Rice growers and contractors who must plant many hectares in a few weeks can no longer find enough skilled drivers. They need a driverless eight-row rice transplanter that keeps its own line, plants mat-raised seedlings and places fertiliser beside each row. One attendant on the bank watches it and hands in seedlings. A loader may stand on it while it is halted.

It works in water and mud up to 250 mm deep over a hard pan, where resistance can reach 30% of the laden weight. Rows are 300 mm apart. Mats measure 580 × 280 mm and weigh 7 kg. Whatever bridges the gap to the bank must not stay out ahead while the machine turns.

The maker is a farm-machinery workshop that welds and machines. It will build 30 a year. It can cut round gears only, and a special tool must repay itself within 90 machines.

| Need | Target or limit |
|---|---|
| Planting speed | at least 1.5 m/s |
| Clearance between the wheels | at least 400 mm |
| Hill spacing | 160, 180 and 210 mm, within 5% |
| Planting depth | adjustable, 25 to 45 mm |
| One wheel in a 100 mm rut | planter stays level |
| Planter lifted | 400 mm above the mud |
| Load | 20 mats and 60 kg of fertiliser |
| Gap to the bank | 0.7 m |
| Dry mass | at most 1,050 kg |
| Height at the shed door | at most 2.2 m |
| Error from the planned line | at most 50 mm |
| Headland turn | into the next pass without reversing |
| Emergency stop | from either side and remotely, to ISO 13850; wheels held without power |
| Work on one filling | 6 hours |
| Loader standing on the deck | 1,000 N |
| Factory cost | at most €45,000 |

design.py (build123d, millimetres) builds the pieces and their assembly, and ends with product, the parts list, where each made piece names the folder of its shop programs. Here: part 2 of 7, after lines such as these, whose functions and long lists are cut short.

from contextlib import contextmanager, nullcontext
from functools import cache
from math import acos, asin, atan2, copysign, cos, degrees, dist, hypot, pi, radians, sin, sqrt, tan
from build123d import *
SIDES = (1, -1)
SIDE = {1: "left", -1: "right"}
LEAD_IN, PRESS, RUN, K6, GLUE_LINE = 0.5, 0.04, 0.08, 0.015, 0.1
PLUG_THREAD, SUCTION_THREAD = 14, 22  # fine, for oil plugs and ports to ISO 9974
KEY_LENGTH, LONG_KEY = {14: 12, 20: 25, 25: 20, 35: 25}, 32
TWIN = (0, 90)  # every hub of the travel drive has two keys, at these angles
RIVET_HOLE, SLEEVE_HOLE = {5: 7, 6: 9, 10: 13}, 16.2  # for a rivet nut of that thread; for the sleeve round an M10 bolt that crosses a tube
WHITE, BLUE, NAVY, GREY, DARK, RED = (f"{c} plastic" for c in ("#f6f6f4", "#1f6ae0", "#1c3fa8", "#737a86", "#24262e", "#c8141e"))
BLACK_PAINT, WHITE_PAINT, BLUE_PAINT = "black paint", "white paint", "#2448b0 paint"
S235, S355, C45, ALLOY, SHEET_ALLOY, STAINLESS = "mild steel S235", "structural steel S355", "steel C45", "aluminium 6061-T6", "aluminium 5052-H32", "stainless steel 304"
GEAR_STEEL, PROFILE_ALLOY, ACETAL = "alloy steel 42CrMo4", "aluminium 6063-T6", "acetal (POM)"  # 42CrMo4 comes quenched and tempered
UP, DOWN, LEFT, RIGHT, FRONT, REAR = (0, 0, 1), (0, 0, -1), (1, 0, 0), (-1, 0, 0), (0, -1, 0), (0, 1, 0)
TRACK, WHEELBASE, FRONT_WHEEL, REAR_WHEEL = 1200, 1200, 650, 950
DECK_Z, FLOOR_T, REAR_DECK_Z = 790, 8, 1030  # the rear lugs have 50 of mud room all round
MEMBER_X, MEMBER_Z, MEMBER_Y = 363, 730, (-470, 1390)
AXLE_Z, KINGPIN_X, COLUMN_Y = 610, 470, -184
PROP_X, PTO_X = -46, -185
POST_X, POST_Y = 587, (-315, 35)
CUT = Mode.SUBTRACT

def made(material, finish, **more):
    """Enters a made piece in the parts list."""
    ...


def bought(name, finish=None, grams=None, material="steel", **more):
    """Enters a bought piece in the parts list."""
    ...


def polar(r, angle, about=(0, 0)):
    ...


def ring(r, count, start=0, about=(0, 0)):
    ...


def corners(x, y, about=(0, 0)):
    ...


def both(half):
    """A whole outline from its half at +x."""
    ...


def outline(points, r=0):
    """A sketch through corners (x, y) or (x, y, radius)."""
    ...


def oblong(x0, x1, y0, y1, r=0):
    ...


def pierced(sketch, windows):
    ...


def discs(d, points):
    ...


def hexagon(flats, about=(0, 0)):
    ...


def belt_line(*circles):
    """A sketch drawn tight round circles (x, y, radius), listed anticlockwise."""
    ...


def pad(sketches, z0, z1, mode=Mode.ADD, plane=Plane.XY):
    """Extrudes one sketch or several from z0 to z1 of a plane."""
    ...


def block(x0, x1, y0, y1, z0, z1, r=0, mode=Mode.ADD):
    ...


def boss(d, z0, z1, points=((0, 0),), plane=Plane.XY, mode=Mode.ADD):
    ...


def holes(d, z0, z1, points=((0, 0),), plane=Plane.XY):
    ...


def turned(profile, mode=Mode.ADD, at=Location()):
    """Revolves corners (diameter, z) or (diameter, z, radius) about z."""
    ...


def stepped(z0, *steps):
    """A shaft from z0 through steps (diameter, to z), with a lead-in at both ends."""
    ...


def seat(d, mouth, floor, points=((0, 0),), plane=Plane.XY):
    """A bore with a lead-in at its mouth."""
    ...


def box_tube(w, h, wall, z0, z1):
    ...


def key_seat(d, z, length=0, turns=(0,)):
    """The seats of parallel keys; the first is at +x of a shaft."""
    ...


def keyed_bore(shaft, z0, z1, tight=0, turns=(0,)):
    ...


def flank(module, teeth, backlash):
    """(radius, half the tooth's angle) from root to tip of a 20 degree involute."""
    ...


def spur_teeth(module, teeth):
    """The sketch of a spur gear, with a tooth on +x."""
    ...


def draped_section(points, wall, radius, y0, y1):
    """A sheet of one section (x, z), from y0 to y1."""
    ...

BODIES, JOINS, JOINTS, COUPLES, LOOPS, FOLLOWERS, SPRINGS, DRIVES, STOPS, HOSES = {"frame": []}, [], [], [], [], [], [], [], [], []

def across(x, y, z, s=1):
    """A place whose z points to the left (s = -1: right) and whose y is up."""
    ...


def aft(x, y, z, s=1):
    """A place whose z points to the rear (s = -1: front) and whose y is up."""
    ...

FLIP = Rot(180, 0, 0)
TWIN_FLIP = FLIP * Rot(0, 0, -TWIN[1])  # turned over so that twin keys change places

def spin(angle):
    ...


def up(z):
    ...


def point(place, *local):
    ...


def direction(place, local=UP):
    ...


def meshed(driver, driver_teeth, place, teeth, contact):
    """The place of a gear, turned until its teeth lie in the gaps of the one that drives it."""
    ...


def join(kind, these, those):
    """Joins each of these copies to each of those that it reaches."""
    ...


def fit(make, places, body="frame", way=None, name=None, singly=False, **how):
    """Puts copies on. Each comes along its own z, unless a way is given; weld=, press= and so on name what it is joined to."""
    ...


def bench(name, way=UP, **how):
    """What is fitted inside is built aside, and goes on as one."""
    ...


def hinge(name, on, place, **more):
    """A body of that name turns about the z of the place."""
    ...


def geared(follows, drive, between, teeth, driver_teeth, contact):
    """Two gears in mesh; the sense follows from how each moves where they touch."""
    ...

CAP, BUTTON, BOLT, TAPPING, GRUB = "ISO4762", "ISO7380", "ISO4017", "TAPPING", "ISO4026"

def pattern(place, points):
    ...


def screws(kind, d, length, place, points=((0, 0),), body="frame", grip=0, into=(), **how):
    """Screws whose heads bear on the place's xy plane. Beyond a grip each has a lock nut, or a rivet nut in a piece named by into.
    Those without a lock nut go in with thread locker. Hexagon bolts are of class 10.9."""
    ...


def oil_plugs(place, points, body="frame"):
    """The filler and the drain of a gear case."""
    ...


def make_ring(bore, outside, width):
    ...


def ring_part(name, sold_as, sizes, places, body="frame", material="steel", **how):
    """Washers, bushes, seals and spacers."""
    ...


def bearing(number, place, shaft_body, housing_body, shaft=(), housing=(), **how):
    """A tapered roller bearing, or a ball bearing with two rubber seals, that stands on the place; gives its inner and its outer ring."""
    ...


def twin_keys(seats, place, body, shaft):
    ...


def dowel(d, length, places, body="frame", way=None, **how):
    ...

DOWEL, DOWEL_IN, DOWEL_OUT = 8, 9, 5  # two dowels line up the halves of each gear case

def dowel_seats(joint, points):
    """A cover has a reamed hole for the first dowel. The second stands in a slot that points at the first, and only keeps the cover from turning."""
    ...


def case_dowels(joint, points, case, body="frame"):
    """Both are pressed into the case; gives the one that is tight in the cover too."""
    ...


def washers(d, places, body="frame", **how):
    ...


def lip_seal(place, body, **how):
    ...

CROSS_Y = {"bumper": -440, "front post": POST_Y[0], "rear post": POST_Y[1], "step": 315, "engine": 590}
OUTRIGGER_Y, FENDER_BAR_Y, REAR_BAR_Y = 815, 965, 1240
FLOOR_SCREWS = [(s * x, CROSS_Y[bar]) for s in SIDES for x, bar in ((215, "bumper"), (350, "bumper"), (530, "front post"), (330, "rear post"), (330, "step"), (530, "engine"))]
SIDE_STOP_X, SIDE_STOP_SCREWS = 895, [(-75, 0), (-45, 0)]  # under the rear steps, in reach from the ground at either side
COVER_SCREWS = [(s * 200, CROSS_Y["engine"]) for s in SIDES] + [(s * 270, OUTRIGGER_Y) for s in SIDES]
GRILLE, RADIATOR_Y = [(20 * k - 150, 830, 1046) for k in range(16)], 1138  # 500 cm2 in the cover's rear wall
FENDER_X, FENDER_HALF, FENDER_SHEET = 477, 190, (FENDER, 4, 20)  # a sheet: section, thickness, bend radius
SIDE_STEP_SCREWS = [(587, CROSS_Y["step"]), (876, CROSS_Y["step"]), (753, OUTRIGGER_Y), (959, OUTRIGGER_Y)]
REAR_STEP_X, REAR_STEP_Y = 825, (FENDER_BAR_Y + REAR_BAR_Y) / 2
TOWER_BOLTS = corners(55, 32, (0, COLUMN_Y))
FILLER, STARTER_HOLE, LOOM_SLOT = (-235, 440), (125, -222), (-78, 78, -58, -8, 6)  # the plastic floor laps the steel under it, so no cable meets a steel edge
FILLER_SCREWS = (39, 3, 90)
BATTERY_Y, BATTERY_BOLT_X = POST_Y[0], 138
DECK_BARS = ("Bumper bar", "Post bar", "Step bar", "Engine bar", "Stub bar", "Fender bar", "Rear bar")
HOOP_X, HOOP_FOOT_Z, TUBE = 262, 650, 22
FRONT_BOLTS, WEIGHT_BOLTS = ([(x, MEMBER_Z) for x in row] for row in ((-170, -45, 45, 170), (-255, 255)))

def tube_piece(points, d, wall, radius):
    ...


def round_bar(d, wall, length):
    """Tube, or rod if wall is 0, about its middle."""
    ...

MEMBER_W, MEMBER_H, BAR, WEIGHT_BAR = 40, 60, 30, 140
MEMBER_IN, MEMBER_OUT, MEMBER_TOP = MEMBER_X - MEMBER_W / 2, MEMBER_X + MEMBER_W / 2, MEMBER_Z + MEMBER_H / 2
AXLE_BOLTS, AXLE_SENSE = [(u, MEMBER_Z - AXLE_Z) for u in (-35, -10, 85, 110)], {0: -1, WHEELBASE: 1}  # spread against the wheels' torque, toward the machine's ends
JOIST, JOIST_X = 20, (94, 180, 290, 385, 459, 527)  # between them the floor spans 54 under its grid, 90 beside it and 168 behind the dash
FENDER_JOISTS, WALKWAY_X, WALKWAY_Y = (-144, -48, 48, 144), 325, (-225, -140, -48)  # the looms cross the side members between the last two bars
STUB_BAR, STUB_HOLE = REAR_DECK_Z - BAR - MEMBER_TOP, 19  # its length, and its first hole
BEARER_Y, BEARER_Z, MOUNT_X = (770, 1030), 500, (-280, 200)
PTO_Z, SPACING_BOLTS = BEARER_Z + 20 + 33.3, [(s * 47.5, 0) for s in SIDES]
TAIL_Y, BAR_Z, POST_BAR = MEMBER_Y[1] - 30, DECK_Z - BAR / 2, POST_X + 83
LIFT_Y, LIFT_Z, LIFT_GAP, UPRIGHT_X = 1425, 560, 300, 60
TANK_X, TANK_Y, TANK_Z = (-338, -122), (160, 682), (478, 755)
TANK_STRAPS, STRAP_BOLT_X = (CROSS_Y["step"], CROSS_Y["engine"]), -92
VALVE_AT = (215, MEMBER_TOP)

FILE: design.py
STEP_RAIL = [(919.2, 275, BAR_Z + 10), (985, 640, BAR_Z + 10), (985, 908, BAR_Z + 10), (700, 908, BAR_Z + 10)]
STIRRUP = [(985, 660, BAR_Z - 1), (985, 660, 735), (1060, 660, 490), (1060, 830, 490), (985, 830, 735), (985, 830, BAR_Z - 1)]
STIRRUP_Y, MARKER_Y, STUB_Z, STUB_LENGTH = (STIRRUP[0][1] + STIRRUP[-1][1]) / 2, -400, 652, 345
RAIL_SLANT = degrees(atan2(STEP_RAIL[1][0] - STEP_RAIL[0][0], STEP_RAIL[1][1] - STEP_RAIL[0][1]))
STEP_RAIL_TUBE, STIRRUP_TUBE = ([(x, y, 0) for x, y, _ in STEP_RAIL], TUBE, 2, 55), ([(x, y - STIRRUP_Y, z) for x, y, z in STIRRUP], 16, 2, 35)


def member(w, h, wall, z0, z1, top=(), through=(), under=()):
    """Box tube along z. top, under: (diameter, z) of holes in one wall; through: holes across both sides."""
    with BuildPart() as p:
        box_tube(w, h, wall, z0, z1)
        for listed, start, end, plane in ((top, -h, 0, Plane.XZ), (under, 0, h, Plane.XZ), (through, -w, w, Plane.YZ)):
            if listed:
                pad([disc for d, z in listed for disc in discs(d, [(0, z)])], start, end, CUT, plane)
    return p.part


def flat_piece(sketch, t, *drilled):
    """A plate from z = 0 to t, with holes (diameter, points)."""
    with BuildPart() as p:
        pad(sketch, 0, t)
        for d, points in drilled:
            holes(d, 0, t, points)
    return p.part


def deck_screws(y):
    every = FLOOR_SCREWS + COVER_SCREWS + [(s * x, at) for s in SIDES for x, at in SIDE_STEP_SCREWS + [(BATTERY_BOLT_X, BATTERY_Y)]]
    return [(RIVET_HOLE[5], x) for x, at in every if at == y]


def post_holes():
    return [(SLEEVE_HOLE, s * x) for s in SIDES for x in POST_BOLTS]


def rear_deck_screws(sides):
    return [(RIVET_HOLE[5], s * x) for s in sides for x in (FENDER_X - 150, FENDER_X + 150, REAR_STEP_X - 138, REAR_STEP_X + 138)]


@made(S355, BLACK_PAINT)
def make_side_member():
    return member(MEMBER_W, MEMBER_H, 4, *MEMBER_Y, top=[(RIVET_HOLE[6], RADIATOR_Y)], through=[(SLEEVE_HOLE, y + s * u) for y, s in AXLE_SENSE.items() for u, _ in AXLE_BOLTS], under=[(RIVET_HOLE[5], y) for y in TANK_STRAPS])


@made(S235, BLACK_PAINT)
def make_front_member():
    return member(MEMBER_W, MEMBER_H, 4, -MEMBER_IN, MEMBER_IN, through=[(SLEEVE_HOLE, x) for x, _ in FRONT_BOLTS + WEIGHT_BOLTS])


@made(S235, BLACK_PAINT)
def make_front_weight():
    """It keeps a fifth of the weight on the steered wheels when platform and hoppers are full, and rails and tank are empty."""
    half = WEIGHT_BAR / 2
    with BuildPart() as p:
        block(-half, half, -half, half, -300, 300)
        holes(10, -half, 26 - half, [(half - MEMBER_H / 2, x) for x, _ in FRONT_BOLTS + WEIGHT_BOLTS], Plane.YZ)
    return p.part


def crush_sleeve(length):
    return round_bar(16, 2.5, length)


@made(S235, BLACK_PAINT)
def make_member_sleeve():
    return crush_sleeve(MEMBER_W)


@made(S235, BLACK_PAINT)
def make_post_sleeve():
    return crush_sleeve(BAR)


@made(S235, BLACK_PAINT)
def make_joist():
    return member(JOIST, JOIST, 2, 0, REAR_BAR_Y - FENDER_BAR_Y - BAR)


@made(S355, BLACK_PAINT)
def make_tail_member():
    return member(60, 60, 4, -MEMBER_IN, MEMBER_IN, top=[(RIVET_HOLE[6], VALVE_AT[0] + s * 38) for s in SIDES])


@made(S235, BLACK_PAINT)
def make_bumper_bar():
    return member(BAR, 25, 2, -MEMBER_OUT, MEMBER_OUT, top=deck_screws(CROSS_Y["bumper"]))


@made(S355, BLACK_PAINT)
def make_post_bar():
    return member(40, BAR, 3, -POST_BAR, POST_BAR, top=deck_screws(POST_Y[0]) + deck_screws(POST_Y[1]) + post_holes(), under=post_holes())


def bar_between_rails(y):
    """Its ends are mitred to the step rails."""
    slant = radians(RAIL_SLANT)
    half = STEP_RAIL[0][0] + (y - STEP_RAIL[0][1]) * tan(slant) - TUBE / 2 / cos(slant)
    with BuildPart() as p:
        add(member(BAR, BAR, 4, -half - 5, half + 5, deck_screws(y), under=[(RIVET_HOLE[5], STRAP_BOLT_X)]))
        for s in SIDES:
            split(bisect_by=Plane((0, 0, s * half), z_dir=(tan(slant), 0, -s)))
    return p.part


@made(S355, BLACK_PAINT)
def make_step_bar():
    return bar_between_rails(CROSS_Y["step"])


@made(S355, BLACK_PAINT)
def make_engine_bar():
    return bar_between_rails(CROSS_Y["engine"])


@made(S355, BLACK_PAINT)
def make_stub_bar():
    """Upright, outrigger and stringer; its first hole is the origin."""
    span = SIDE_STEP_SCREWS[3][0] - SIDE_STEP_SCREWS[2][0]
    return member(BAR, BAR, 4, -STUB_HOLE, STUB_BAR - STUB_HOLE, top=[(RIVET_HOLE[5], 0), (RIVET_HOLE[5], span)])


@made(S355, BLACK_PAINT)
def make_fender_bar():
    return member(BAR, BAR, 4, 318, 975, top=rear_deck_screws([1]))


@made(S355, BLACK_PAINT)
def make_rear_bar():
    return member(BAR, BAR, 4, -975, 975, top=rear_deck_screws(SIDES), under=[(RIVET_HOLE[5], s * (SIDE_STOP_X + x)) for s in SIDES for x, _ in SIDE_STOP_SCREWS])


@made(S235, BLACK_PAINT)
def make_engine_bearer():
    return member(40, 40, 4, -MEMBER_IN + 6, MEMBER_IN - 6, top=[(RIVET_HOLE[10], x) for x in (*MOUNT_X, *(PTO_X + u for u, _ in SPACING_BOLTS))] + [(RIVET_HOLE[6], PTO_X - CLUTCH_TAB[0])],
                  under=[(RIVET_HOLE[5], x) for x in TAKE_OFF_FEET])


@made(S235, BLACK_PAINT)
def make_bearer_hanger():
    return flat_piece(outline(both([(28, BEARER_Z - 28), (48, MEMBER_Z + 20)]), 8), 6)


@made(S235, BLACK_PAINT)
def make_tower_base():
    return flat_piece(pierced(oblong(-95, 95, POST_Y[0] + 20, POST_Y[1] - 20), [oblong(-82, 82, -66, 0, 8)]), 10, (8, TOWER_BOLTS), (40, [(0, COLUMN_Y)]))


@made(S355, BLACK_PAINT)
def make_lift_upright():
    front, low, high = MEMBER_Y[1], LIFT_Z - 34, LIFT_Z + LIFT_GAP + 34
    edge = [(LIFT_Y + 32, low, 28), (LIFT_Y + 32, high, 28), (LIFT_Y - 30, high, 28), (front - 52, MEMBER_TOP + 14, 4), (front - 52, MEMBER_TOP), (front, MEMBER_TOP, 4),
            (front, MEMBER_TOP - 60.2, 4), (front - 52, MEMBER_TOP - 60.2), (front - 52, MEMBER_TOP - 74, 4), (LIFT_Y - 30, low, 28)]
    return flat_piece(outline(edge), 8, (20.2, [(LIFT_Y, LIFT_Z), (LIFT_Y, LIFT_Z + LIFT_GAP)]))


@made(S235, BLACK_PAINT)
def make_pto_hanger():
    return flat_piece(outline(both([(62, -32, 25), (62, 40, 20), (45, MEMBER_Z - PTO_Z + 15, 6)])), 6, (34, [(0, 0)]), (11, FLANGE_UNIT_BOLTS))


@made(S355, WHITE_PAINT)
def make_step_rail():
    return tube_piece(*STEP_RAIL_TUBE)


@made(S355, WHITE_PAINT)
def make_stirrup():
    return tube_piece(*STIRRUP_TUBE)


@made(S355, WHITE_PAINT)
def make_stirrup_tread():
    return flat_piece(pierced(oblong(-14, 50, -105, 105, 8), discs(14, [(x, y) for x in (3, 33) for y in range(-84, 85, 28)])), 3)


@made(S235, WHITE_PAINT)
def make_step_guard():
    return flat_piece(pierced(outline(both([(100, 0), (116, 22), (140, 22), (140, 228)]), 3), [oblong(x - 16, x + 16, 36, 210, 4) for x in range(-108, 109, 54)]), 2)


@made(S235, BLACK_PAINT)
def make_marker_stub():
    return round_bar(32, 2.5, STUB_LENGTH)


def fit_chassis():
    members = fit(make_side_member, [aft(s * MEMBER_X, 0, MEMBER_Z) for s in SIDES], way=UP)
    fit(make_member_sleeve, [across(s * MEMBER_X, y + sense * u, MEMBER_Z, s) for s in SIDES for y, sense in AXLE_SENSE.items() for u, _ in AXLE_BOLTS], weld=members)
    front = fit(make_front_member, across(0, MEMBER_Y[0] + MEMBER_W / 2, MEMBER_Z), way=FRONT, weld=members)
    fit(make_member_sleeve, pattern(aft(0, MEMBER_Y[0] + MEMBER_W / 2, 0, -1), FRONT_BOLTS + WEIGHT_BOLTS), weld=front)
    tail = fit(make_tail_member, across(0, TAIL_Y, MEMBER_Z), way=REAR, weld=members)
    fit(make_lift_upright, [across(x, 0, 0) for x in (UPRIGHT_X, -UPRIGHT_X - 8)], way=REAR, weld=tail)
    fit(make_pto_hanger, aft(PTO_X, TAIL_Y - 36, PTO_Z), way=FRONT, weld=tail)
    hangers = fit(make_bearer_hanger, [across(s * MEMBER_IN, y, 0, -s) for s in SIDES for y in BEARER_Y], way=DOWN, weld=members)
    fit(make_engine_bearer, [across(0, y, BEARER_Z) for y in BEARER_Y], way=DOWN, weld=hangers)
    fit(make_belt_stay_lug, aft(0, STAY_LUG_Y + 8, 0, -1), way=RIGHT, weld=members)
    fit(make_bumper_bar, across(0, CROSS_Y["bumper"], MEMBER_TOP + 12.5), way=UP, weld=members)
    bars = {name: fit(make, across(0, CROSS_Y[name], BAR_Z), way=UP, weld=members) for name, make in
            (("front post", make_post_bar), ("rear post", make_post_bar), ("step", make_step_bar), ("engine", make_engine_bar))}
    fit(make_post_sleeve, [Pos(s * x, y, BAR_Z) for s in SIDES for x in POST_BOLTS for y in POST_Y], weld=bars["front post"] + bars["rear post"])
    fit(make_joist, [aft(s * x, CROSS_Y[bar] - BAR / 2, DECK_Z - JOIST / 2, -1) for s in SIDES for x in JOIST_X for bar in ("step", "engine")], way=UP, weld=bars["rear post"] + bars["step"] + bars["engine"])
    fit(make_actuator_post, Pos(HST_LEVER[0] - HST_ARM, CROSS_Y["engine"], 0), way=DOWN, weld=bars["engine"])
    fit(make_tower_base, up(DECK_Z - 10), weld=bars["front post"] + bars["rear post"])
    uprights = fit(make_stub_bar, [Pos(s * MEMBER_X, y, MEMBER_TOP + STUB_HOLE) for s in SIDES for y in (FENDER_BAR_Y, REAR_BAR_Y)], weld=members)
    outriggers = [(WALKWAY_X, y) for y in WALKWAY_Y] + [COVER_SCREWS[2]]
    tip = outriggers[-1][0] - STUB_HOLE + STUB_BAR
    outriggers = fit(make_stub_bar, [across(s * x, y, BAR_Z, s) for s in SIDES for x, y in outriggers], way=UP, weld=members)
    fit(make_joist, [aft(s * (tip + JOIST / 2), CROSS_Y["engine"] + BAR / 2, DECK_Z - JOIST / 2) for s in SIDES], way=UP, weld=bars["engine"] + outriggers)
    x = SIDE_STEP_SCREWS[2][0]
    stringers = fit(make_stub_bar, [aft(s * (x - STUB_HOLE - BAR / 2), CROSS_Y["engine"] + BAR / 2 + STUB_HOLE, BAR_Z) * spin(180) for s in SIDES], way=UP, weld=bars["engine"])
    ends = fit(make_stub_bar, [across(s * x, OUTRIGGER_Y, BAR_Z, s) for s in SIDES], way=UP, weld=stringers)
    for s in SIDES:
        rail = fit(make_step_rail, up(STEP_RAIL[0][2]) * Rot(0, 90 - 90 * s, 0), way=UP, weld=bars["step"] + bars["engine"] + ends)
        side = Pos(0, STIRRUP_Y, 0) * spin(90 - 90 * s)
        stirrup = fit(make_stirrup, side, way=DOWN, weld=rail)
        fit(make_stirrup_tread, side * Pos(STIRRUP[2][0] - 8, 0, STIRRUP[2][2] - 11), way=DOWN, weld=stirrup)
    fender_bars = fit(make_fender_bar, [across(0, FENDER_BAR_Y, REAR_DECK_Z - BAR / 2, s) for s in SIDES], way=UP, weld=uprights)
    rear_bar = fit(make_rear_bar, across(0, REAR_BAR_Y, REAR_DECK_Z - BAR / 2), way=UP, weld=uprights)
    fit(make_joist, [aft(s * FENDER_X + x, FENDER_BAR_Y + BAR / 2, REAR_DECK_Z - JOIST / 2) for s in SIDES for x in FENDER_JOISTS], way=UP, weld=fender_bars + rear_bar)
    rail_axis, bar_corner = STEP_RAIL[-1][1:], (FENDER_BAR_Y - BAR / 2 + 6, REAR_DECK_Z - BAR + 6)  # the guard lies against the rail and the bar's rounded edge
    lean = degrees(atan2(bar_corner[1] - rail_axis[1], bar_corner[0] - rail_axis[0]) - asin((TUBE / 2 - 6) / dist(rail_axis, bar_corner)))
    fit(make_step_guard, [Pos(s * REAR_STEP_X, *rail_axis) * Rot(lean, 0, 0) * Pos(0, -2, TUBE / 2) for s in SIDES], travel=60, weld=fender_bars + ["Step rail-1", "Step rail-2"])
    drops = fit(make_upper_brace, [Pos(s * MEMBER_X, MARKER_Y - 16, MEMBER_Z - MEMBER_H / 2 - UPPER_LINK_X) * spin(90) for s in SIDES], way=DOWN, weld=members)
    stubs = fit(make_marker_stub, [across(s * (MEMBER_OUT + STUB_LENGTH / 2), MARKER_Y, STUB_Z, s) for s in SIDES], weld=drops)
    fit(make_member_sleeve, [Pos(s * (MEMBER_OUT + STUB_LENGTH - 14), MARKER_Y, STUB_Z + 36) for s in SIDES], weld=stubs)  # the markers' pins


def fit_front_weight():
    fit(make_front_weight, across(0, MEMBER_Y[0] + MEMBER_W + WEIGHT_BAR / 2, MEMBER_TOP - WEIGHT_BAR / 2), way=DOWN)
    screws(BOLT, 10, 60, aft(0, MEMBER_Y[0], 0, -1), WEIGHT_BOLTS)


# ---------------------------------------------------------------- fuel tank
STRAP = [(-MEMBER_OUT + 5, MEMBER_Z - MEMBER_H / 2 - 1), (TANK_X[0] + 5, MEMBER_Z - MEMBER_H / 2 - 1), (TANK_X[0] + 5, TANK_Z[0] + 5), (TANK_X[1] - 5, TANK_Z[0] + 5), (TANK_X[1] - 5, MEMBER_TOP - 1), (STRAP_BOLT_X + 14, MEMBER_TOP - 1)]
TANK_WALL, NECK_TOP, STRAP_SHEET = 3, DECK_Z - 18, (STRAP, 2, 3)
TANK_PORTS, TAIL_LENGTH = [(-295, 515), (-240, 715)], 24  # feed and return, in the rear wall


@cache
def tank_body(wall=0):
    """Three drums with a waist for each strap."""
    with BuildPart() as p:
        stations = [(TANK_Y[0] + wall, 18), (TANK_Y[0] + 18 + wall, 0), *((y + dy, waist) for y in TANK_STRAPS for dy, waist in ((-32, 0), (-15, 6), (15, 6), (32, 0))), (TANK_Y[1] - 18 - wall, 0), (TANK_Y[1] - wall, 18)]
        loft([Plane.XZ.offset(-y - 0.6 * wall * ((y > 640) - (y < 200)) * (not by)) * oblong(TANK_X[0] + (i := by + wall * (0.4 if by > 10 else 1)), TANK_X[1] - i, TANK_Z[0] + i, TANK_Z[1] - i, 36 - i) for y, by in stations], ruled=True)
        roof, top, neck = TANK_Z[1] - wall, NECK_TOP - wall, 56 - 2 * wall
        turned([(0, roof - 9), (80, roof - 9), (80, roof), (neck, roof, 6 + wall), (neck, top), (0, top)], at=Pos(*FILLER))
    return p.part


@made("HDPE", WHITE)
def make_fuel_tank():
    with BuildPart() as p:
        add(tank_body())
        add(tank_body(TANK_WALL), mode=CUT)
        holes(44, NECK_TOP - 5, NECK_TOP, [FILLER])
        holes(15, -TANK_Y[1], 6 - TANK_Y[1], TANK_PORTS, Plane.XZ)
    return p.part


@bought("push-in tank fitting: barbed NBR grommet for a 15 mm hole, strainer and 8 mm hose tail", DARK, 15, "PA6")
def make_tank_fitting():
    with BuildPart() as p:
        stepped(-10, (15, 0), (24, 4), (8, TAIL_LENGTH))
        holes(5.5, -10, TAIL_LENGTH)
    return p.part


FILLER_THREAD = {"d": 48, "pitch": 2, "from": [0, 0, -2], "to": [0, 0, -14]}


@bought("flush deck filler for diesel, M48x2, spigot with ribbed NBR sleeve for a 44 mm neck", DARK, 70, "PA6", threads=[{"male": False, **FILLER_THREAD}])
def make_deck_filler():
    """A boot on it loads the floor between two joists; its spigot slides in the tank's neck."""
    with BuildPart() as p:
        turned([(36, -42), (42, -42), (44, -39), (44, -19), (56, -19), (56, 0), (102, 0), (102, 1), (92, 4), (53, 4), (53, -2), (48, -2), (48, -16), (36, -16)])
        holes(4.5, 0, 4, ring(*FILLER_SCREWS))
    return p.part


@bought("vented flush fuel cap M48x2 with NBR seal and sunk grip", DARK, 30, "PA6", threads=[{"male": True, **FILLER_THREAD}])
def make_fuel_cap():
    with BuildPart() as p:
        stepped(-14, (48, -2), (52, 4))
        pad([oblong(s * 3, s * 17, -13, 13, 5) for s in SIDES], -8, 4, CUT)
    return p.part


@made(S235, BLACK_PAINT)
def make_tank_strap():
    with BuildPart() as p:
        draped_section(*STRAP_SHEET, -15, 15)
        holes(6, 600, 800, [(-MEMBER_X, 0), (STRAP_BOLT_X, 0)])
    return p.part


@bought("rubber pad 120 x 28 x 12, self-adhesive", "black rubber", 45, "rubber EPDM")
def make_tank_pad():
    return flat_piece(oblong(-60, 60, -14, 14), 11.3)


def fit_tank():
    fit(make_tank_pad, [Pos(sum(TANK_X) / 2, y, MEMBER_TOP) * FLIP for y in TANK_STRAPS], glue=["Step bar-1", "Engine bar-1"])
    tank = fit(make_fuel_tank, Pos(), way=DOWN)
    fit(make_tank_fitting, [aft(x, TANK_Y[1], z) for x, z in TANK_PORTS], press=tank, travel=11)
    fit(make_tank_strap, [Pos(0, y, 0) for y in TANK_STRAPS], way=DOWN)
    screws(BUTTON, 5, 20, [Pos(x, y, z - 1) * FLIP for y in TANK_STRAPS for x, z in ((-MEMBER_X, STRAP[0][1]), (STRAP_BOLT_X, STRAP[-1][1]))], grip=2, into=("Side member", *DECK_BARS))


# ---------------------------------------------------------------- travel drive
# 3000 rpm at the crank, belt 100 : 150, HST to 0.78, then 20 : 68 gives 459 rpm at the propeller shaft.
# Front: 18 : 57, mitres and 18 : 54 give 48 rpm. Rear: 18 : 54 and 16 : 74 give 33 rpm. Both are 1.65 m/s.
# The HST's motor gives 43 N m at 140 bar and 60 at its relief: 145 and 205 N m at the propeller shaft, 3.9 and 5.5 kN of pull.
# The gearbox holds 6 litres of transmission oil, and is the sump of the HST and the lift. Their pump draws 12 litres a minute from it, which come back through the lift valve and the cooler.
# The other cases run in semi-fluid grease. Joint faces and flanges are closed with liquid gasket.
SPURS = {"input pinion": (2.5, 20, 24), "input wheel": (2.5, 68, 22), "counter pinion": (3, 18, 30), "axle wheel": (3, 57, 26), "final pinion": (3, 16, 31), "final wheel": (3, 74, 27),
         "column gear": (2, 45, 18), "steering pinion": (2, 16, 22), "steering sector": (2, 168, 15), "rail pinion": (2, 18, 14), "rail wheel": (2, 90, 8), "rotor gear": (1.5, 30, 10)}  # module, teeth, width
BEVELS = {"mitre": (3.5, 20, 20, 16, 55, 50, 20), "pinion": (3, 18, 54, 24, 95, 44, 20), "crown": (3, 54, 18, 24, 45, 70, 35)}  # module, teeth, mate, face, back, hub, bore
MITRE_BACK, PINION_BACK, CROWN_BACK = (BEVELS[k][4] for k in ("mitre", "pinion", "crown"))


def pitch_radius(gear):
    return SPURS[gear][0] * SPURS[gear][1] / 2


CASE_HALF, CASE_IN = 110, 92
COUNTER = (pitch_radius("counter pinion") + pitch_radius("axle wheel"), 0)
INPUT = polar(pitch_radius("input pinion") + pitch_radius("input wheel"), 60, COUNTER)
QUILL, QUILL_FACE, QUILL_BOLTS = 100, 55, corners(35, 35)
GEARBOX_REAR, GEARBOX_FOOT, GEARBOX_TOP = COUNTER[0] + MITRE_BACK + QUILL_FACE, -108, 142
GEARBOX_EDGE = [(-108, GEARBOX_FOOT, 50), (GEARBOX_REAR, GEARBOX_FOOT, 40), (GEARBOX_REAR, GEARBOX_TOP, 25), (125, GEARBOX_TOP, 60), (20, 108, 60), (-108, 108, 50)]
GEARBOX_SCREWS = [(-80, -80), (56, -99), (197, -82), (208, 126), (56, 106), (-80, 80)]
REAR_CASE_FRONT = -PINION_BACK - QUILL_FACE
REAR_CASE_EDGE = [(REAR_CASE_FRONT, -60, 12), (-55, -102, 60), (102, -102, 55), (102, 102, 55), (-55, 102, 60), (REAR_CASE_FRONT, 60, 12)]
REAR_CASE_SCREWS = [(72, 72), (72, -72), (-80, 76), (-80, -76)]
AXLE_FLANGE_BOLTS, HEAD_FACE, HEAD_TOP = corners(36, 36), 75, 44
FLANGE_DOWELS = ring(41, 4)  # they take the reaction of a rear wheel's drive, up to 2300 N m
TUBE_END = KINGPIN_X - HEAD_FACE
HST_BOLTS, HST_INPUT, BELT_X = [(INPUT[0] - 62, INPUT[1] + 10), (INPUT[0] + 25, INPUT[1] - 105)], (257, 660), 300
BRAKE_BOLTS = [polar(50, a, COUNTER) for a in (90, 270)]
STEERING_PLATE_BOLTS = corners(70, 44)
CRANK, BELT_RIBS, PULLEY_HALF, BELT_TAKE_UP = (900, 695), (-15, 0, 15), 25, 18
GEARBOX_PLUGS, AXLE_PLUGS, FINAL_PLUGS = [(66, 66), (66, -80)], [(66, 25), (0, -75)], [(75, 55), (0, -102)]
FINAL_X, FINAL_GAP = TUBE_END + 58, pitch_radius("final pinion") + pitch_radius("final wheel")
FINAL_SCREWS = [polar(125, a) for a in (30, 150, 210, 270, 330)] + [(0, FINAL_GAP + 45)]
FINAL_PINS = [(x, y + FINAL_GAP) for x, y in FLANGE_DOWELS]
KNUCKLE_SCREWS, KNUCKLE_TOP, KINGPIN_BOLTS = ring(93, 6, 0), PINION_BACK + 15, corners(30, 30)
HEAD_SCREWS = [(x, s * 46) for x in (-66, 44) for s in SIDES]
HUB_WIDTH, HUB_HEXAGON, CROWN_TOE = 54, 30, 17

GEARBOX_DOWELS, REAR_CASE_DOWELS, FINAL_DOWELS = [(-92, -55), (208, 100)], [(88, 50), (-105, -65)], ring(125, 2)
SUCTION, RETURN_X, BREATHER = (INPUT[0], -50), 78, (INPUT[0], 78)  # in the gearbox's left face, rear face and top
QUILL_KEYS, COUNTER_KEYS, BRAKE_KEYS, WHEEL_KEYS = [(20, -14), (20, QUILL + 18, LONG_KEY)], [(20, -6), (25, 27), (25, 53)], [(20, -135)], [(35, 31)]
FRONT_SHAFT_KEYS, REAR_SHAFT_KEYS = [(20, 50, LONG_KEY), (20, KINGPIN_X - 41)], [(20, 50, LONG_KEY), (20, 88, LONG_KEY), (20, FINAL_X + 31)]


def bevel_gear(kind):
    """A straight bevel gear: its cone's apex is the origin, and it lies on +z."""
    module, teeth, mate, face, back, hub, bore = BEVELS[kind]
    cone, r, z = atan2(teeth, mate), module * teeth / 2, module * mate / 2
    toe, crown = 1 - face / hypot(r, z), r / cos(cone)
    side = flank(module, teeth / cos(cone), 0.12 * module)
    side = [(side[0][0] - 0.6, side[0][1])] + side[-3:]
    on_cone = lambda u, v: Vector(r + (u - crown) * cos(cone), v, z - (u - crown) * sin(cone))
    heel = [on_cone(*polar(radius, s * a)) for s, row in ((-1, side), (1, side[::-1])) for radius, a in row]
    tooth = Solid.make_loft([Wire.make_polygon([q * f for q in heel]) for f in (0.995, toe + 0.005)], ruled=True)
    root, rim = on_cone(crown - 1.25 * module, 0), on_cone(crown - 1.25 * module - (8 if teeth > mate else 1), 0)
    with BuildPart() as p:
        turned([(0, root.Z * toe), (2 * root.X * toe, root.Z * toe), (2 * root.X, root.Z), (2 * rim.X, rim.Z), (hub, rim.Z), (hub, back - 2), (bore + 10, back - 2), (bore + 10, back), (0, back)])
        if teeth > mate:
            boss(bore + 15, CROWN_TOE, root.Z)  # this face bears on the shaft's shoulder, and sets the mesh
        keyed_bore(bore, CROWN_TOE if teeth > mate else root.Z * toe, back, turns=TWIN)
        add([spin(360 * k / teeth) * tooth for k in range(teeth)], clean=False)
    return p.part


@bought("mitre gear, module 3.5, 20 teeth, carburised, bore 20 with two keyways", "blackened steel", 480)
def make_mitre_gear():
    return bevel_gear("mitre")


@bought("bevel pinion, module 3, 18 teeth, ratio 3, carburised, bore 20 with two keyways", "blackened steel", 390)
def make_bevel_pinion():
    return bevel_gear("pinion")


@bought("bevel wheel, module 3, 54 teeth, ratio 3, carburised, bore 35 with two keyways", "blackened steel", 2300)
def make_bevel_wheel():
    return bevel_gear("crown")


def bevel_mesh(driver, kind, place, mate):
    """The turned place of a bevel gear, and where it touches its driver."""
    module, teeth, other = BEVELS[kind][:3]
    contact = driver.position + Vector(direction(driver)) * (module * other / 2) + Vector(direction(place)) * (module * teeth / 2)
    return meshed(driver, teeth, place, BEVELS[mate][1], contact), (BEVELS[mate][1], teeth, contact)


def spur_mesh(driver, kind, place, mate):
    local = (driver.inverse() * place).position
    contact = Vector(point(driver, *polar(pitch_radius(kind), degrees(atan2(local.Y, local.X))), 0))
    return meshed(driver, SPURS[kind][1], place, SPURS[mate][1], contact), (SPURS[mate][1], SPURS[kind][1], contact)


def spur_gear(kind, bore, tight=0, hub=0, turns=(0,)):
    """tight: the press on a bought shaft; hub: how far a land stands out, to bear on a bearing's inner ring alone."""
    module, teeth, width = SPURS[kind]
    with BuildPart() as p:
        boss(module * (teeth + 3), 0, width)
        if hub:
            boss(bore + 8, width, width + hub)
        keyed_bore(bore, 0, width + hub, tight, turns)
        if pitch_radius(kind) > 80:
            holes(25, 0, width, ring(0.6 * pitch_radius(kind), 4, 45))
        pad(spur_teeth(module, teeth), -1, width + hub + 1, Mode.INTERSECT)
    return p.part


def keyed_shaft(z0, steps, keys, tapped_end=0, turns=(0,)):
    with BuildPart() as p:
        stepped(z0, *steps)
        for sizes in keys:
            key_seat(*sizes, turns=turns)
        if tapped_end:
            holes(tapped_end, steps[-1][1] - 3 * tapped_end, steps[-1][1])
    return p.part


@made(GEAR_STEEL, "steel")
def make_input_pinion():
    return spur_gear("input pinion", 20, PRESS)


@made(GEAR_STEEL, "steel")
def make_input_wheel():
    return spur_gear("input wheel", 25, hub=CASE_IN - 2 - 64, turns=TWIN)


@made(GEAR_STEEL, "steel")
def make_counter_pinion():
    return spur_gear("counter pinion", 25, turns=TWIN)


@made(GEAR_STEEL, "steel")
def make_axle_wheel():
    return spur_gear("axle wheel", 35, turns=TWIN)


@made(GEAR_STEEL, "steel")
def make_final_pinion():
    return spur_gear("final pinion", 20, turns=TWIN)


@made(GEAR_STEEL, "steel")
def make_final_wheel():
    return spur_gear("final wheel", 35, hub=1, turns=TWIN)


def case_half(s, edge, room, case_screws, dowels):
    """One half of an axle case: the joint face is z = 0, and the half lies toward s."""
    pad(outline(edge), 0, s * CASE_HALF)
    pad(room, 0, s * CASE_IN, CUT)
    seat(55, s * CASE_HALF, s * CASE_IN)
    holes(10, s * CASE_IN, s * CASE_HALF, AXLE_FLANGE_BOLTS)
    holes(*((8, 0, 24) if s > 0 else (9, -CASE_HALF, 0)), case_screws)
    if s > 0:
        dowel_seats(0, dowels)
    else:
        holes(DOWEL, -DOWEL_IN, 0, dowels)


def quill_port(face, x, y, z, way):
    """The bore and the four tapped holes for a quill, in a face at that x."""
    seat(80, x, x - way * face, [(y, z)], Plane.YZ)
    holes(8, x - way * 18, x, [(y + u, z + v) for u, v in QUILL_BOLTS], Plane.YZ)


def gearbox_room():
    return [*discs(184, [(0, 0)]), *discs(182, [COUNTER]), belt_line((*COUNTER, 60), (*INPUT, 32))]


@made(ALLOY, "aluminium")
def make_gearbox_left():
    with BuildPart() as p:
        case_half(1, GEARBOX_EDGE, gearbox_room(), GEARBOX_SCREWS, GEARBOX_DOWELS)
        seat(52, CASE_IN, CASE_IN + 13, [COUNTER])
        holes(40, CASE_IN, CASE_IN + 14, [COUNTER])
        seat(62, CASE_HALF, CASE_IN, [INPUT])
        holes(PLUG_THREAD, CASE_IN, CASE_HALF, GEARBOX_PLUGS)
        holes(SUCTION_THREAD, CASE_IN, CASE_HALF, [SUCTION])
        holes(SUCTION_THREAD, COUNTER[0], GEARBOX_REAR, [(0, RETURN_X)], Plane.YZ)
        holes(PLUG_THREAD, -GEARBOX_TOP, -INPUT[1], [BREATHER], Plane.XZ)
        holes(10, CASE_HALF - 16, CASE_HALF, HST_BOLTS)
        holes(8, -GEARBOX_FOOT - 21, -GEARBOX_FOOT, [(y, x) for x, y in STEERING_PLATE_BOLTS if x > 0], Plane.XZ)
    return p.part


@made(ALLOY, "aluminium")
def make_gearbox_right():
    with BuildPart() as p:
        case_half(-1, GEARBOX_EDGE, gearbox_room(), GEARBOX_SCREWS, GEARBOX_DOWELS)
        seat(47, -CASE_IN, -CASE_IN - 14, [COUNTER])
        holes(36, -CASE_HALF, 0, [COUNTER])
        holes(8, -CASE_HALF, -CASE_IN, BRAKE_BOLTS)
        quill_port(QUILL_FACE, GEARBOX_REAR, 0, PROP_X, 1)
        holes(8, -GEARBOX_FOOT - 21, -GEARBOX_FOOT, [(y, x) for x, y in STEERING_PLATE_BOLTS if x < 0], Plane.XZ)
    return p.part


@made(ALLOY, "aluminium")
def make_rear_case_left():
    with BuildPart() as p:
        case_half(1, REAR_CASE_EDGE, belt_line((-95, 0, 45), (0, 0, 90)), REAR_CASE_SCREWS, REAR_CASE_DOWELS)
        holes(PLUG_THREAD, CASE_IN, CASE_HALF, AXLE_PLUGS)
        holes(20, CASE_IN, CASE_HALF, [CLUTCH_STEM])
    return p.part


@made(ALLOY, "aluminium")
def make_rear_case_right():
    with BuildPart() as p:
        case_half(-1, REAR_CASE_EDGE, belt_line((-75, 0, 45), (0, 0, 90)), REAR_CASE_SCREWS, REAR_CASE_DOWELS)
        quill_port(QUILL_FACE + 10, REAR_CASE_FRONT, 0, PROP_X, -1)
    return p.part


def differential(shoulder, key_at):
    with BuildPart() as p:
        stepped(-107, (30 + K6, -94), (38, -60), (76, 10), (46, shoulder), (35 + PRESS, 94), (30 + K6, 107))
        key_seat(35, key_at, turns=TWIN)
        for s in SIDES:
            keyed_bore(20, *sorted((s * 25, s * 107)), turns=(0, s * TWIN[1]))
    return p.part


@bought("self-locking limited-slip differential, 300 N m a side, keyed for 20 mm half shafts", "blackened steel", 3100)
def make_differential():
    return differential(14, 27)


SIDE_CLUTCHES = "twin wet multi-plate side clutch, 400 N m a side, spring-applied, each side released by a 12 V 30 W coil, keyed for 20 mm half shafts, M12 socket"
CROWN_KEYS, CLUTCH_STEM = [(35, 31 - PROP_X)], (-68, 0)


@bought(SIDE_CLUTCHES, "blackened steel", 3300)
def make_side_clutches():
    return differential(CROWN_TOE - PROP_X, CROWN_KEYS[0][1])


@bought(SIDE_CLUTCHES, "zinc steel", 800)
def make_side_clutch_coils():
    """Beyond 30 degrees of lock the inner wheel is released."""
    with BuildPart() as p:
        pad(belt_line((0, 0, 42), (*CLUTCH_STEM, 14)), 62, CASE_IN)
        boss(20, CASE_IN, CASE_HALF, [CLUTCH_STEM])
        holes(39, 62, CASE_IN)
        sockets("Side clutch coils")
    return p.part


@made(C45, "steel")
def make_counter_spacer():
    """From the right bearing to the mitre gear, which leaves the countershaft 0.1 of end float."""
    return make_ring(20.1, 28, 71.7)


@made(GEAR_STEEL, "steel")
def make_countershaft():
    return keyed_shaft(-150, [(20, -20), (20 + PRESS, PROP_X + MITRE_BACK), (32, 12), (25 + PRESS, 64), (25, CASE_IN + 13)], BRAKE_KEYS + COUNTER_KEYS, turns=TWIN)


@made(ALLOY, "aluminium")
def make_quill():
    with BuildPart() as p:
        stepped(0, (80 - RUN, QUILL_FACE), (118, QUILL_FACE + 12), (66, QUILL))
        holes(44, 0, QUILL)
        holes(47, 0, 24)
        seat(52, 0, 15)
        seat(52, QUILL, QUILL - 15)
        holes(9, QUILL_FACE, QUILL_FACE + 12, QUILL_BOLTS)
    return p.part


@made(GEAR_STEEL, "steel")
def make_quill_shaft():
    return keyed_shaft(-28, [(20 + PRESS, 0), (25, 15), (30, QUILL - 15), (25, QUILL), (20, QUILL + 36)], QUILL_KEYS, turns=TWIN)


def fit_quill(name, apex, kind, gear, body, on="frame", in_oil=False):
    """A bevel gear on its shaft, two bearings and their housing; gives the gear."""
    at = apex * up(BEVELS[kind][4])
    still = aft(*point(at), round(direction(at)[1]))
    with bench(name, direction(at), travel=100):
        housing = fit(make_quill, still, on)
        if in_oil:
            lip_seal(still * up(24) * FLIP, on, press=housing, travel=30)
        shaft = fit(make_quill_shaft, at, body)
        for place in (at * up(15) * FLIP, at * up(QUILL - 15)):
            bearing(6205, place, body, on, shaft, housing)
        twin_keys(QUILL_KEYS, at, body, shaft)
        wheel = fit(gear, apex, body, direction(at, DOWN), press=shaft)
    screws(BOLT, 8, 25, still * up(QUILL_FACE + 12), QUILL_BOLTS, on, singly=True)
    return wheel


@made(S355, BLACK_PAINT)
def make_axle_tube():
    """The flanges are welded against its shoulders."""
    with BuildPart() as p:
        stepped(CASE_HALF - 3, (55 - RUN, CASE_HALF + 10), (57, TUBE_END - 10), (55 - RUN, TUBE_END + 5))
        holes(47, 0, TUBE_END + 5)
    return p.part


@made(S355, BLACK_PAINT)
def make_inner_flange():
    return flat_piece(oblong(-51, 51, -51, 51, 15), 10, (55.2, [(0, 0)]), (11, AXLE_FLANGE_BOLTS))


@made(S355, BLACK_PAINT)
def make_outer_flange():
    return flat_piece(outline([(-53, -52), (53, -52), (53, 25), (128, 100), (128, 142), (-53, 142)], 15), 10, (55.2, [(0, 0)]), (11, AXLE_FLANGE_BOLTS), (10, AXLE_BOLTS + FLANGE_DOWELS))


@made(S235, "zinc steel")
def make_axle_shim():
    """The axle's flanges go up outside the members with this much to spare at each side; the shim is picked to fill it."""
    z = AXLE_BOLTS[0][1]
    return flat_piece(oblong(-50, 125, z - 20, z + 20, 5), TUBE_END - 10 - MEMBER_OUT, (11, AXLE_BOLTS))


@made(GEAR_STEEL, "steel")
def make_front_half_shaft():
    return keyed_shaft(30, [(20 - RUN, 107.3), (30, TUBE_END + 5), (25 + K6, TUBE_END + 20), (20 + PRESS, KINGPIN_X - 27)], FRONT_SHAFT_KEYS, turns=TWIN)


@made(GEAR_STEEL, "steel")
def make_rear_half_shaft():
    return keyed_shaft(30, [(20 - RUN, 107.3), (30, TUBE_END + 5), (25 + K6, FINAL_X + 15), (20 + PRESS, FINAL_X + 47), (20, FINAL_X + 61)], REAR_SHAFT_KEYS, turns=TWIN)


@made(ALLOY, "aluminium")
def make_kingpin_head():
    with BuildPart() as p:
        block(-HEAD_FACE, 53, -54, 54, -72, HEAD_TOP, 10)
        boss(96, -148, -72)
        block(-MITRE_BACK, 42, -42, 42, -62, HEAD_TOP, 22, CUT)
        seat(72, -62, -77)
        seat(72, -148, -125)
        holes(66, -148, 0)
        holes(6, HEAD_TOP - 15, HEAD_TOP, HEAD_SCREWS)
        seat(55, -HEAD_FACE, 5 - HEAD_FACE, plane=Plane.YZ)
        holes(52, -HEAD_FACE, -40, plane=Plane.YZ)
        holes(10, -HEAD_FACE, 20 - HEAD_FACE, AXLE_FLANGE_BOLTS, Plane.YZ)
    return p.part


@made(SHEET_ALLOY, "aluminium")
def make_head_cap():
    return flat_piece(oblong(1 - HEAD_FACE, 53, -54, 54, 10), 4, (6.6, HEAD_SCREWS))


KINGPIN_DROP = AXLE_Z - FRONT_WHEEL / 2
MITRE_SHIM = (20, 26, 1)  # on the upper bearing's inner ring; it holds the mitre gear at its mounting distance
KINGPIN_TOP = KINGPIN_DROP - MITRE_BACK - MITRE_SHIM[2]
KINGPIN_KEYS = [(20, PINION_BACK - 15), (20, KINGPIN_DROP - 41)]


@made(C45, "steel")
def make_kingpin():
    """z = 0 is the wheel's axis."""
    top = KINGPIN_TOP
    with BuildPart() as p:
        stepped(PINION_BACK, (66 - RUN, KNUCKLE_TOP), (104, KNUCKLE_TOP + 10), (57, top - 84), (50, top - 6), (47, top - 3.8), (50, top))
        holes(34, 0, top)
        holes(42, 0, KNUCKLE_TOP + 2)
        seat(52, PINION_BACK, KNUCKLE_TOP)
        seat(42, top, top - 12)
        holes(9, KNUCKLE_TOP, KNUCKLE_TOP + 10, KINGPIN_BOLTS)
    return p.part


@made(GEAR_STEEL, "steel")
def make_kingpin_shaft():
    return keyed_shaft(PINION_BACK - 30, [(20 + PRESS, PINION_BACK), (25, KNUCKLE_TOP), (26.5, KINGPIN_TOP - 12), (20, KINGPIN_TOP), (20 - RUN / 2, KINGPIN_DROP - 27)], KINGPIN_KEYS, turns=TWIN)


@made(ALLOY, "aluminium")
def make_knuckle():
    with BuildPart() as p:
        boss(204, -52, 46)
        block(-56, 56, 0, KNUCKLE_TOP, -52, 46, 4)
        fillet([e for e in p.edges().filter_by(Axis.Z) if 80 < e.center().Y < 90], 14)
        holes(170, -32, 46)
        seat(52, -32, -47)
        holes(40, -48, 0)
        seat(66, -KNUCKLE_TOP, -70, plane=Plane.XZ)
        holes(8, -KNUCKLE_TOP, 20 - KNUCKLE_TOP, KINGPIN_BOLTS, Plane.XZ)
        holes(6, 20, 46, KNUCKLE_SCREWS)
        holes(PLUG_THREAD, -52, -32, AXLE_PLUGS)
    return p.part


def wheel_bearing_boss():
    holes(56, 40, 78)
    seat(72, 42, 62)
    seat(62, 76, 68)


@made(ALLOY, "aluminium")
def make_knuckle_cover():
    with BuildPart() as p:
        turned([(0, 43), (169, 43), (170 - RUN, 43.5), (170 - RUN, 46), (204, 46), (204, 54), (150, 54), (92, 64), (88, 76), (0, 76)])
        holes(160, 43, 45)
        wheel_bearing_boss()
        holes(6.6, 46, 54, KNUCKLE_SCREWS)
    return p.part


def final_outline():
    return belt_line((0, 0, 134), (0, FINAL_GAP, 62))


@made(ALLOY, "aluminium")
def make_final_case():
    with BuildPart() as p:
        pad(final_outline(), 4, 48)
        pad(belt_line((0, 0, 42), (0, FINAL_GAP, 62)), -58, 4)
        pad(belt_line((0, 0, 117), (0, FINAL_GAP, 34)), 12, 48, CUT)
        pad(belt_line((0, 0, 32), (0, FINAL_GAP, 34)), -32, 12, CUT)
        seat(52, -32, -47)
        holes(40, -48, 0)
        seat(55, -58, -53, [(0, FINAL_GAP)])
        holes(52, -58, -38, [(0, FINAL_GAP)])
        holes(42, -58, 0, [(0, FINAL_GAP)])
        holes(10, -58, -38, [(x, y + FINAL_GAP) for x, y in AXLE_FLANGE_BOLTS])
        holes(10, -58, -37, FINAL_PINS)
        holes(8, 28, 48, FINAL_SCREWS)
        holes(DOWEL, 48 - DOWEL_IN, 48, FINAL_DOWELS)
    return p.part


@made(ALLOY, "aluminium")
def make_final_cover():
    with BuildPart() as p:
        pad(final_outline(), 48, 58)
        pad(belt_line((0, 0, 46), (0, FINAL_GAP, 33)), 58, 68)
        boss(92, 68, 76)
        wheel_bearing_boss()
        seat(47, 48, 61, [(0, FINAL_GAP)])
        holes(36, 48, 61.6, [(0, FINAL_GAP)])
        holes(9, 48, 58, FINAL_SCREWS)
        dowel_seats(48, FINAL_DOWELS)
        holes(PLUG_THREAD, 48, 58, FINAL_PLUGS)
    return p.part


def wheel_shaft(middle):
    """The hub slides on a hexagon, which ends short of its face so that the bolt clamps it."""
    root, tip = middle - HUB_WIDTH / 2, middle + HUB_WIDTH / 2 - 0.5
    with BuildPart() as p:
        add(keyed_shaft(-47, [(25, -32), (32, -22), (42, CROWN_TOE), (35 + PRESS, CROWN_BACK), (35, tip)], WHEEL_KEYS, 12, TWIN))
        pad(pierced(oblong(-20, 20, -20, 20), [hexagon(HUB_HEXAGON - RUN)]), root, tip, CUT)
    return p.part


@made(GEAR_STEEL, "steel")
def make_front_wheel_shaft():
    return wheel_shaft(TRACK / 2 - KINGPIN_X)


@made(GEAR_STEEL, "steel")
def make_rear_wheel_shaft():
    return wheel_shaft(TRACK / 2 - FINAL_X)


FRONT_RIM, REAR_RIM, REAR_RIM_WALL, HUB = (530, 60, 6), (830, 30, 40), 2.5, 70  # rims: outside diameter, width, depth
FRONT_LUGS, REAR_LUGS, SPOKES = 18, 16, 6


@made(S355, BLACK_PAINT)
def make_wheel_hub():
    with BuildPart() as p:
        stepped(-HUB_WIDTH / 2, (HUB, HUB_WIDTH / 2))
        pad(hexagon(HUB_HEXAGON), -HUB_WIDTH / 2, HUB_WIDTH / 2, CUT)
    return p.part


def spoke(outside, _, t):
    return member(20, 30, 2.5, HUB / 2, outside / 2 - t - 0.3)


@made(S235, BLACK_PAINT)
def make_front_rim():
    outside, width, t = FRONT_RIM
    return round_bar(outside, t, width)


@made(S355, BLACK_PAINT)
def make_rear_rim():
    """A hoop of box tube: 68 MPa under a wheel load of 4.1 kN."""
    outside, width, depth = REAR_RIM
    section = lambda wall, r: [(d, s * (width / 2 - wall), r) for d, senses in ((outside - 2 * wall, (-1, 1)), (outside - 2 * (depth - wall), SIDES)) for s in senses]
    with BuildPart() as p:
        turned(section(0, 1.5 * REAR_RIM_WALL))
        turned(section(REAR_RIM_WALL, REAR_RIM_WALL / 2), CUT)
    return p.part


@made(S355, BLACK_PAINT)
def make_front_spoke():
    return spoke(*FRONT_RIM)


@made(S355, BLACK_PAINT)
def make_rear_spoke():
    return spoke(*REAR_RIM)


@made(S235, BLACK_PAINT)
def make_hub_disc():
    return make_ring(HUB + 0.4, 250, 3)


def tyre(outside, inside, width, lugs, lug_height, lug_length):
    """Solid rubber with paddle lugs."""
    tread, tip = outside - 2 * lug_height, sqrt(outside ** 2 - lug_length ** 2) / 2
    half = [(inside, width / 2 - 4), (inside + 20, width / 2), (tread - 24, width / 2 - 3), (tread, width / 2 - 14)]
    paddle = outline([(inside / 2 + 14, -lug_length), (tip, -lug_length / 2), (tip, lug_length / 2), (inside / 2 + 14, lug_length)])
    with BuildPart() as p:
        turned(half + [(d, -z) for d, z in half[::-1]])
        pad([spin(360 * k / lugs) * paddle for k in range(lugs)], -width / 2 - 2, width / 2 + 2)
    return p.part


@bought("solid paddy tyre 650 x 80 with 18 lugs, vulcanised on the rim", "black rubber", 6200, "rubber NR")
def make_front_tyre():
    return tyre(FRONT_WHEEL, FRONT_RIM[0] + 0.2, 76, FRONT_LUGS, 20, 30)


@bought("solid paddy tyre 950 x 50 with 16 lugs, vulcanised on the rim", "black rubber", 5600, "rubber NR")
def make_rear_tyre():
    return tyre(REAR_WHEEL, REAR_RIM[0] + 0.2, 46, REAR_LUGS, 30, 32)


def fit_wheel(body, at, spoke_piece, rim_piece, tyre_piece):
    with bench(body, direction(at), travel=HUB_WIDTH + 2):
        hub = fit(make_wheel_hub, at, body)
        spokes = fit(spoke_piece, [at * spin(360 * k / SPOKES) * aft(0, 0, 0) for k in range(SPOKES)], body, direction(at), weld=hub)
        hoop = fit(rim_piece, at, body, weld=spokes)
        fit(make_hub_disc, at * up(15), body, weld=hub + spokes)
        rubber = fit(tyre_piece, across(*point(at)) * spin(-90), body, direction(at), glue=hoop)
    washers(12, at * up(HUB_WIDTH / 2), body)
    screws(BOLT, 12, 35, at * up(HUB_WIDTH / 2 + 6), body=body)
    return [body, rubber[0]]


def fit_wheel_shaft(body, on, at, case, shaft_piece, gear, gear_at):
    """Gear and both bearings are pressed on the shaft, each bearing by its inner ring, before it is pushed into the case's H7 seat; gives the gear and the outer bearing's ring."""
    with bench(f"{body} shaft", direction(at)):
        shaft = fit(shaft_piece, at, body)
        twin_keys(WHEEL_KEYS, at, body, shaft)
        wheel = fit(gear, at * up(gear_at), body, press=shaft)
        outer = bearing(6207, at * up(CROWN_BACK), body, on, shaft)[1]
        bearing(6205, at * up(-32) * FLIP, body, on, shaft, case)
    return wheel[0], outer


def fit_wheel_cover(cover_piece, still, on, rings):
    cover = fit(cover_piece, still, on, press=rings)
    ring_part("Mud seal", "triple-lip shaft seal 35 x 62 x 8, NBR", (35, 62, 8), still * up(68), on, "rubber NBR", press=cover)


def fit_axle_tube(name, at, in_oil=False):
    with bench(name, direction(at)):
        tube = fit(make_axle_tube, at)
        fit(make_inner_flange, at * up(CASE_HALF), way=direction(at, DOWN), weld=tube)
        turned_over = direction(at)[0] * AXLE_SENSE[round(at.position.Y)] < 0
        fit(make_outer_flange, at * up(TUBE_END - 5) * Rot(0, 180 * turned_over, 0) * up(-5), way=direction(at), weld=tube)
        if in_oil:
            lip_seal(at * up(CASE_HALF + 7) * FLIP, "frame", press=tube, travel=15)
    screws(BOLT, 10, 25, at * up(CASE_HALF + 10), AXLE_FLANGE_BOLTS, singly=True)


@bought("external circlip DIN 471 50 x 2", "blackened steel", 10, "spring steel", flexible=True)
def make_circlip():
    with BuildPart() as p:
        boss(58, 0, 2)
        holes(47, 0, 2)
        block(0, 40, -2, 2, 0, 2, mode=CUT)
    return p.part


WHEELS = {}


def fit_front_corner(s, axle):
    side, out = SIDE[s], across(0, 0, AXLE_Z, s)
    half = axle if s > 0 else axle * FLIP
    head_at, foot = Pos(s * KINGPIN_X, 0, AXLE_Z) * spin(90 - 90 * s), Pos(s * KINGPIN_X, 0, FRONT_WHEEL / 2)
    still = across(*point(foot), s)
    knuckle = hinge(f"{side} knuckle", "frame", foot)
    upright, top_gear = hinge(f"{side} kingpin shaft", knuckle, foot), hinge(f"{side} kingpin gear", "frame", head_at * up(-41))
    wheel = hinge(f"{side} front wheel", knuckle, across(*point(foot)))
    driver = half * up(KINGPIN_X) * TWIN_FLIP
    top, top_mesh = bevel_mesh(driver, "mitre", head_at * FLIP, "mitre")
    turned_foot = top * TWIN_FLIP * up(-KINGPIN_DROP)
    wheel_at, wheel_mesh = bevel_mesh(turned_foot, "pinion", still, "crown")
    fit_axle_tube(f"{side} front axle tube", out, in_oil=True)
    with bench(f"{side} front corner", direction(out)):
        head = fit(make_kingpin_head, head_at)
        rings = [bearing(32910, at, knuckle, "frame", (), head, travel=30)[0][0] for at in (head_at * up(-77), head_at * up(-125) * FLIP)]  # back to back
        ring_part("Kingpin seal", "double-lip shaft seal 57 x 72 x 8, NBR", (57, 72, 7.8), head_at * up(-140.2) * FLIP, material="rubber NBR", press=head)
        with bench(f"{side} knuckle", DOWN):
            case = fit(make_knuckle, still, knuckle)
            crown, outer = fit_wheel_shaft(wheel, knuckle, wheel_at, case, make_front_wheel_shaft, make_bevel_wheel, 0)
            fit_wheel_cover(make_knuckle_cover, still, knuckle, outer)
            screws(CAP, 6, 30, still * up(54), KNUCKLE_SCREWS, knuckle)
            oil_plugs(still * up(-52) * FLIP, [(x, -y) for x, y in AXLE_PLUGS], knuckle)
            with bench(f"{side} kingpin"):
                pin = fit(make_kingpin, foot, knuckle)
                shaft = fit(make_kingpin_shaft, turned_foot, upright)
                bearing(6205, foot * up(KNUCKLE_TOP) * FLIP, upright, knuckle, shaft, pin)
                bearing(6004, foot * up(KINGPIN_TOP - 12), upright, knuckle, shaft, pin)
                ring_part("Mitre shim", "shim ring DIN 988, 20 x 26 x 1", MITRE_SHIM, foot * up(KINGPIN_TOP), upright, travel=30)
                twin_keys(KINGPIN_KEYS, turned_foot, upright, shaft)
                pinion = fit(make_bevel_pinion, turned_foot, upright, DOWN, press=shaft)
            fit(make_steering_arm, foot * up(KNUCKLE_TOP + 15) * Rot(0, 90 - 90 * s, 0), knuckle, REAR)
            screws(BOLT, 8, 25, foot * up(KNUCKLE_TOP + 10), [q for q in KINGPIN_BOLTS if q[1] < 0], knuckle)
            screws(BOLT, 8, 35, foot * up(KNUCKLE_TOP + 20), [q for q in KINGPIN_BOLTS if q[1] > 0], knuckle)
        join("press", rings, pin)
        fit(make_circlip, head_at * up(-62), knuckle, snap=pin)
        lower = fit(make_mitre_gear, top, top_gear, UP)
        upper = fit(make_mitre_gear, driver, "front axle", UP)
        with bench(f"{side} front half shaft", direction(out, DOWN)):
            half_shaft = fit(make_front_half_shaft, half, "front axle")
            bearing(6205, half * up(TUBE_END + 5), "front axle", "frame", half_shaft, head)
            twin_keys(FRONT_SHAFT_KEYS, half, "front axle", half_shaft)
        join("press", upper, half_shaft)
        fit(make_head_cap, head_at * up(HEAD_TOP))
        screws(BUTTON, 6, 16, head_at * up(HEAD_TOP + 4), HEAD_SCREWS)
    screws(BOLT, 10, 25, out * up(TUBE_END - 10) * FLIP, AXLE_FLANGE_BOLTS, singly=True)
    geared(top_gear, "front axle", lower + upper, *top_mesh)
    LOOPS.append({"between": [top_gear, upright], "at": point(top, 10, 0, 41), "axis": list(UP)})
    geared(wheel, upright, [crown] + pinion, *wheel_mesh)
    WHEELS[wheel] = (wheel_at * up(TRACK / 2 - KINGPIN_X), make_front_spoke, make_front_rim, make_front_tyre)


def fit_rear_corner(s, axle):
    side, out = SIDE[s], across(0, WHEELBASE, AXLE_Z, s)
    half, still = axle * FLIP if s > 0 else axle, across(s * FINAL_X, WHEELBASE, REAR_WHEEL / 2, s)
    wheel = hinge(f"{side} rear wheel", "frame", across(*point(still)))
    wheel_at, mesh = spur_mesh(half, "final pinion", still, "final wheel")
    fit_axle_tube(f"{side} rear axle tube", out)
    with bench(f"{side} final drive", direction(out)):
        case = fit(make_final_case, still)
        inner = bearing(6205, out * up(TUBE_END + 20) * FLIP, "rear axle", "frame", (), case)[0]
        shaft = fit(make_rear_half_shaft, half, "rear axle", direction(out, DOWN), press=inner)
        twin_keys(REAR_SHAFT_KEYS, half, "rear axle", shaft)
        pinion = fit(make_final_pinion, half * up(FINAL_X + 15), "rear axle", press=shaft)
        gear, outer = fit_wheel_shaft(wheel, "frame", wheel_at, case, make_rear_wheel_shaft, make_final_wheel, CROWN_TOE)
        fit_wheel_cover(make_final_cover, still, "frame", outer + bearing(6204, half * up(FINAL_X + 47), "rear axle", "frame", shaft)[1] + case_dowels(still * up(48), FINAL_DOWELS, case))
        screws(BOLT, 8, 25, still * up(58), FINAL_SCREWS)
        oil_plugs(still * up(58), FINAL_PLUGS)
    dowel(10, 30, pattern(out * up(TUBE_END + 20) * FLIP, FLANGE_DOWELS), press=case, singly=True)
    screws(BOLT, 10, 25, out * up(TUBE_END - 10) * FLIP, AXLE_FLANGE_BOLTS, singly=True)
    geared(wheel, "rear axle", [gear] + pinion, *mesh)
    WHEELS[wheel] = (wheel_at * up(TRACK / 2 - FINAL_X), make_rear_spoke, make_rear_rim, make_rear_tyre)


HST_NAME = "hydrostatic transmission (HST), variable pump and motor of 21 cc, relief at 200 bar, with 6 cc charge and lift pump and filter, draining through its output spigot"
HST_LEVER, HST_SUCTION = (185, 215, 585), 38  # the trunnion, under the pump; the suction port's face, over the axle


@bought(HST_NAME, "grey paint", 14200, "aluminium")
def make_hst_case():
    """x runs to the rear, y up and z to the left, from the front axle."""
    pump = (HST_INPUT[0], HST_INPUT[1] - AXLE_Z)
    with BuildPart() as p:
        pad(belt_line((*HST_BOLTS[0], 14), (*HST_BOLTS[1], 14), (*pump, 58), (*INPUT, 46)), CASE_HALF, CASE_HALF + 14)
        pad(belt_line((*pump, 58), (*INPUT, 46)), CASE_HALF, 235)
        boss(104, 235, 270, [pump])
        boss(62 - RUN, CASE_IN + 2, CASE_HALF, [INPUT])
        block(HST_LEVER[1] + 20, HST_LEVER[1] + 64, HST_LEVER[2] - AXLE_Z, 20, HST_LEVER[0] - 22, HST_LEVER[0] + 22)
        boss(30, -INPUT[1], -HST_SUCTION, [(SUCTION[0], CASE_HALF + 35)], Plane.XZ)
        holes(11, CASE_HALF, CASE_HALF + 14, HST_BOLTS)
        holes(25.2, 0, 200, [INPUT])
        holes(20.2, 200, 280, [pump])
        holes(16.2, AXLE_Z - HST_LEVER[2] - 25, 100, [(pump[0], HST_LEVER[0])], Plane.XZ)
    return p.part


@bought(HST_NAME, "steel", 570)
def make_hst_output():
    return keyed_shaft(37, [(20, 65), (25, 199.9)], [(20, 51)])
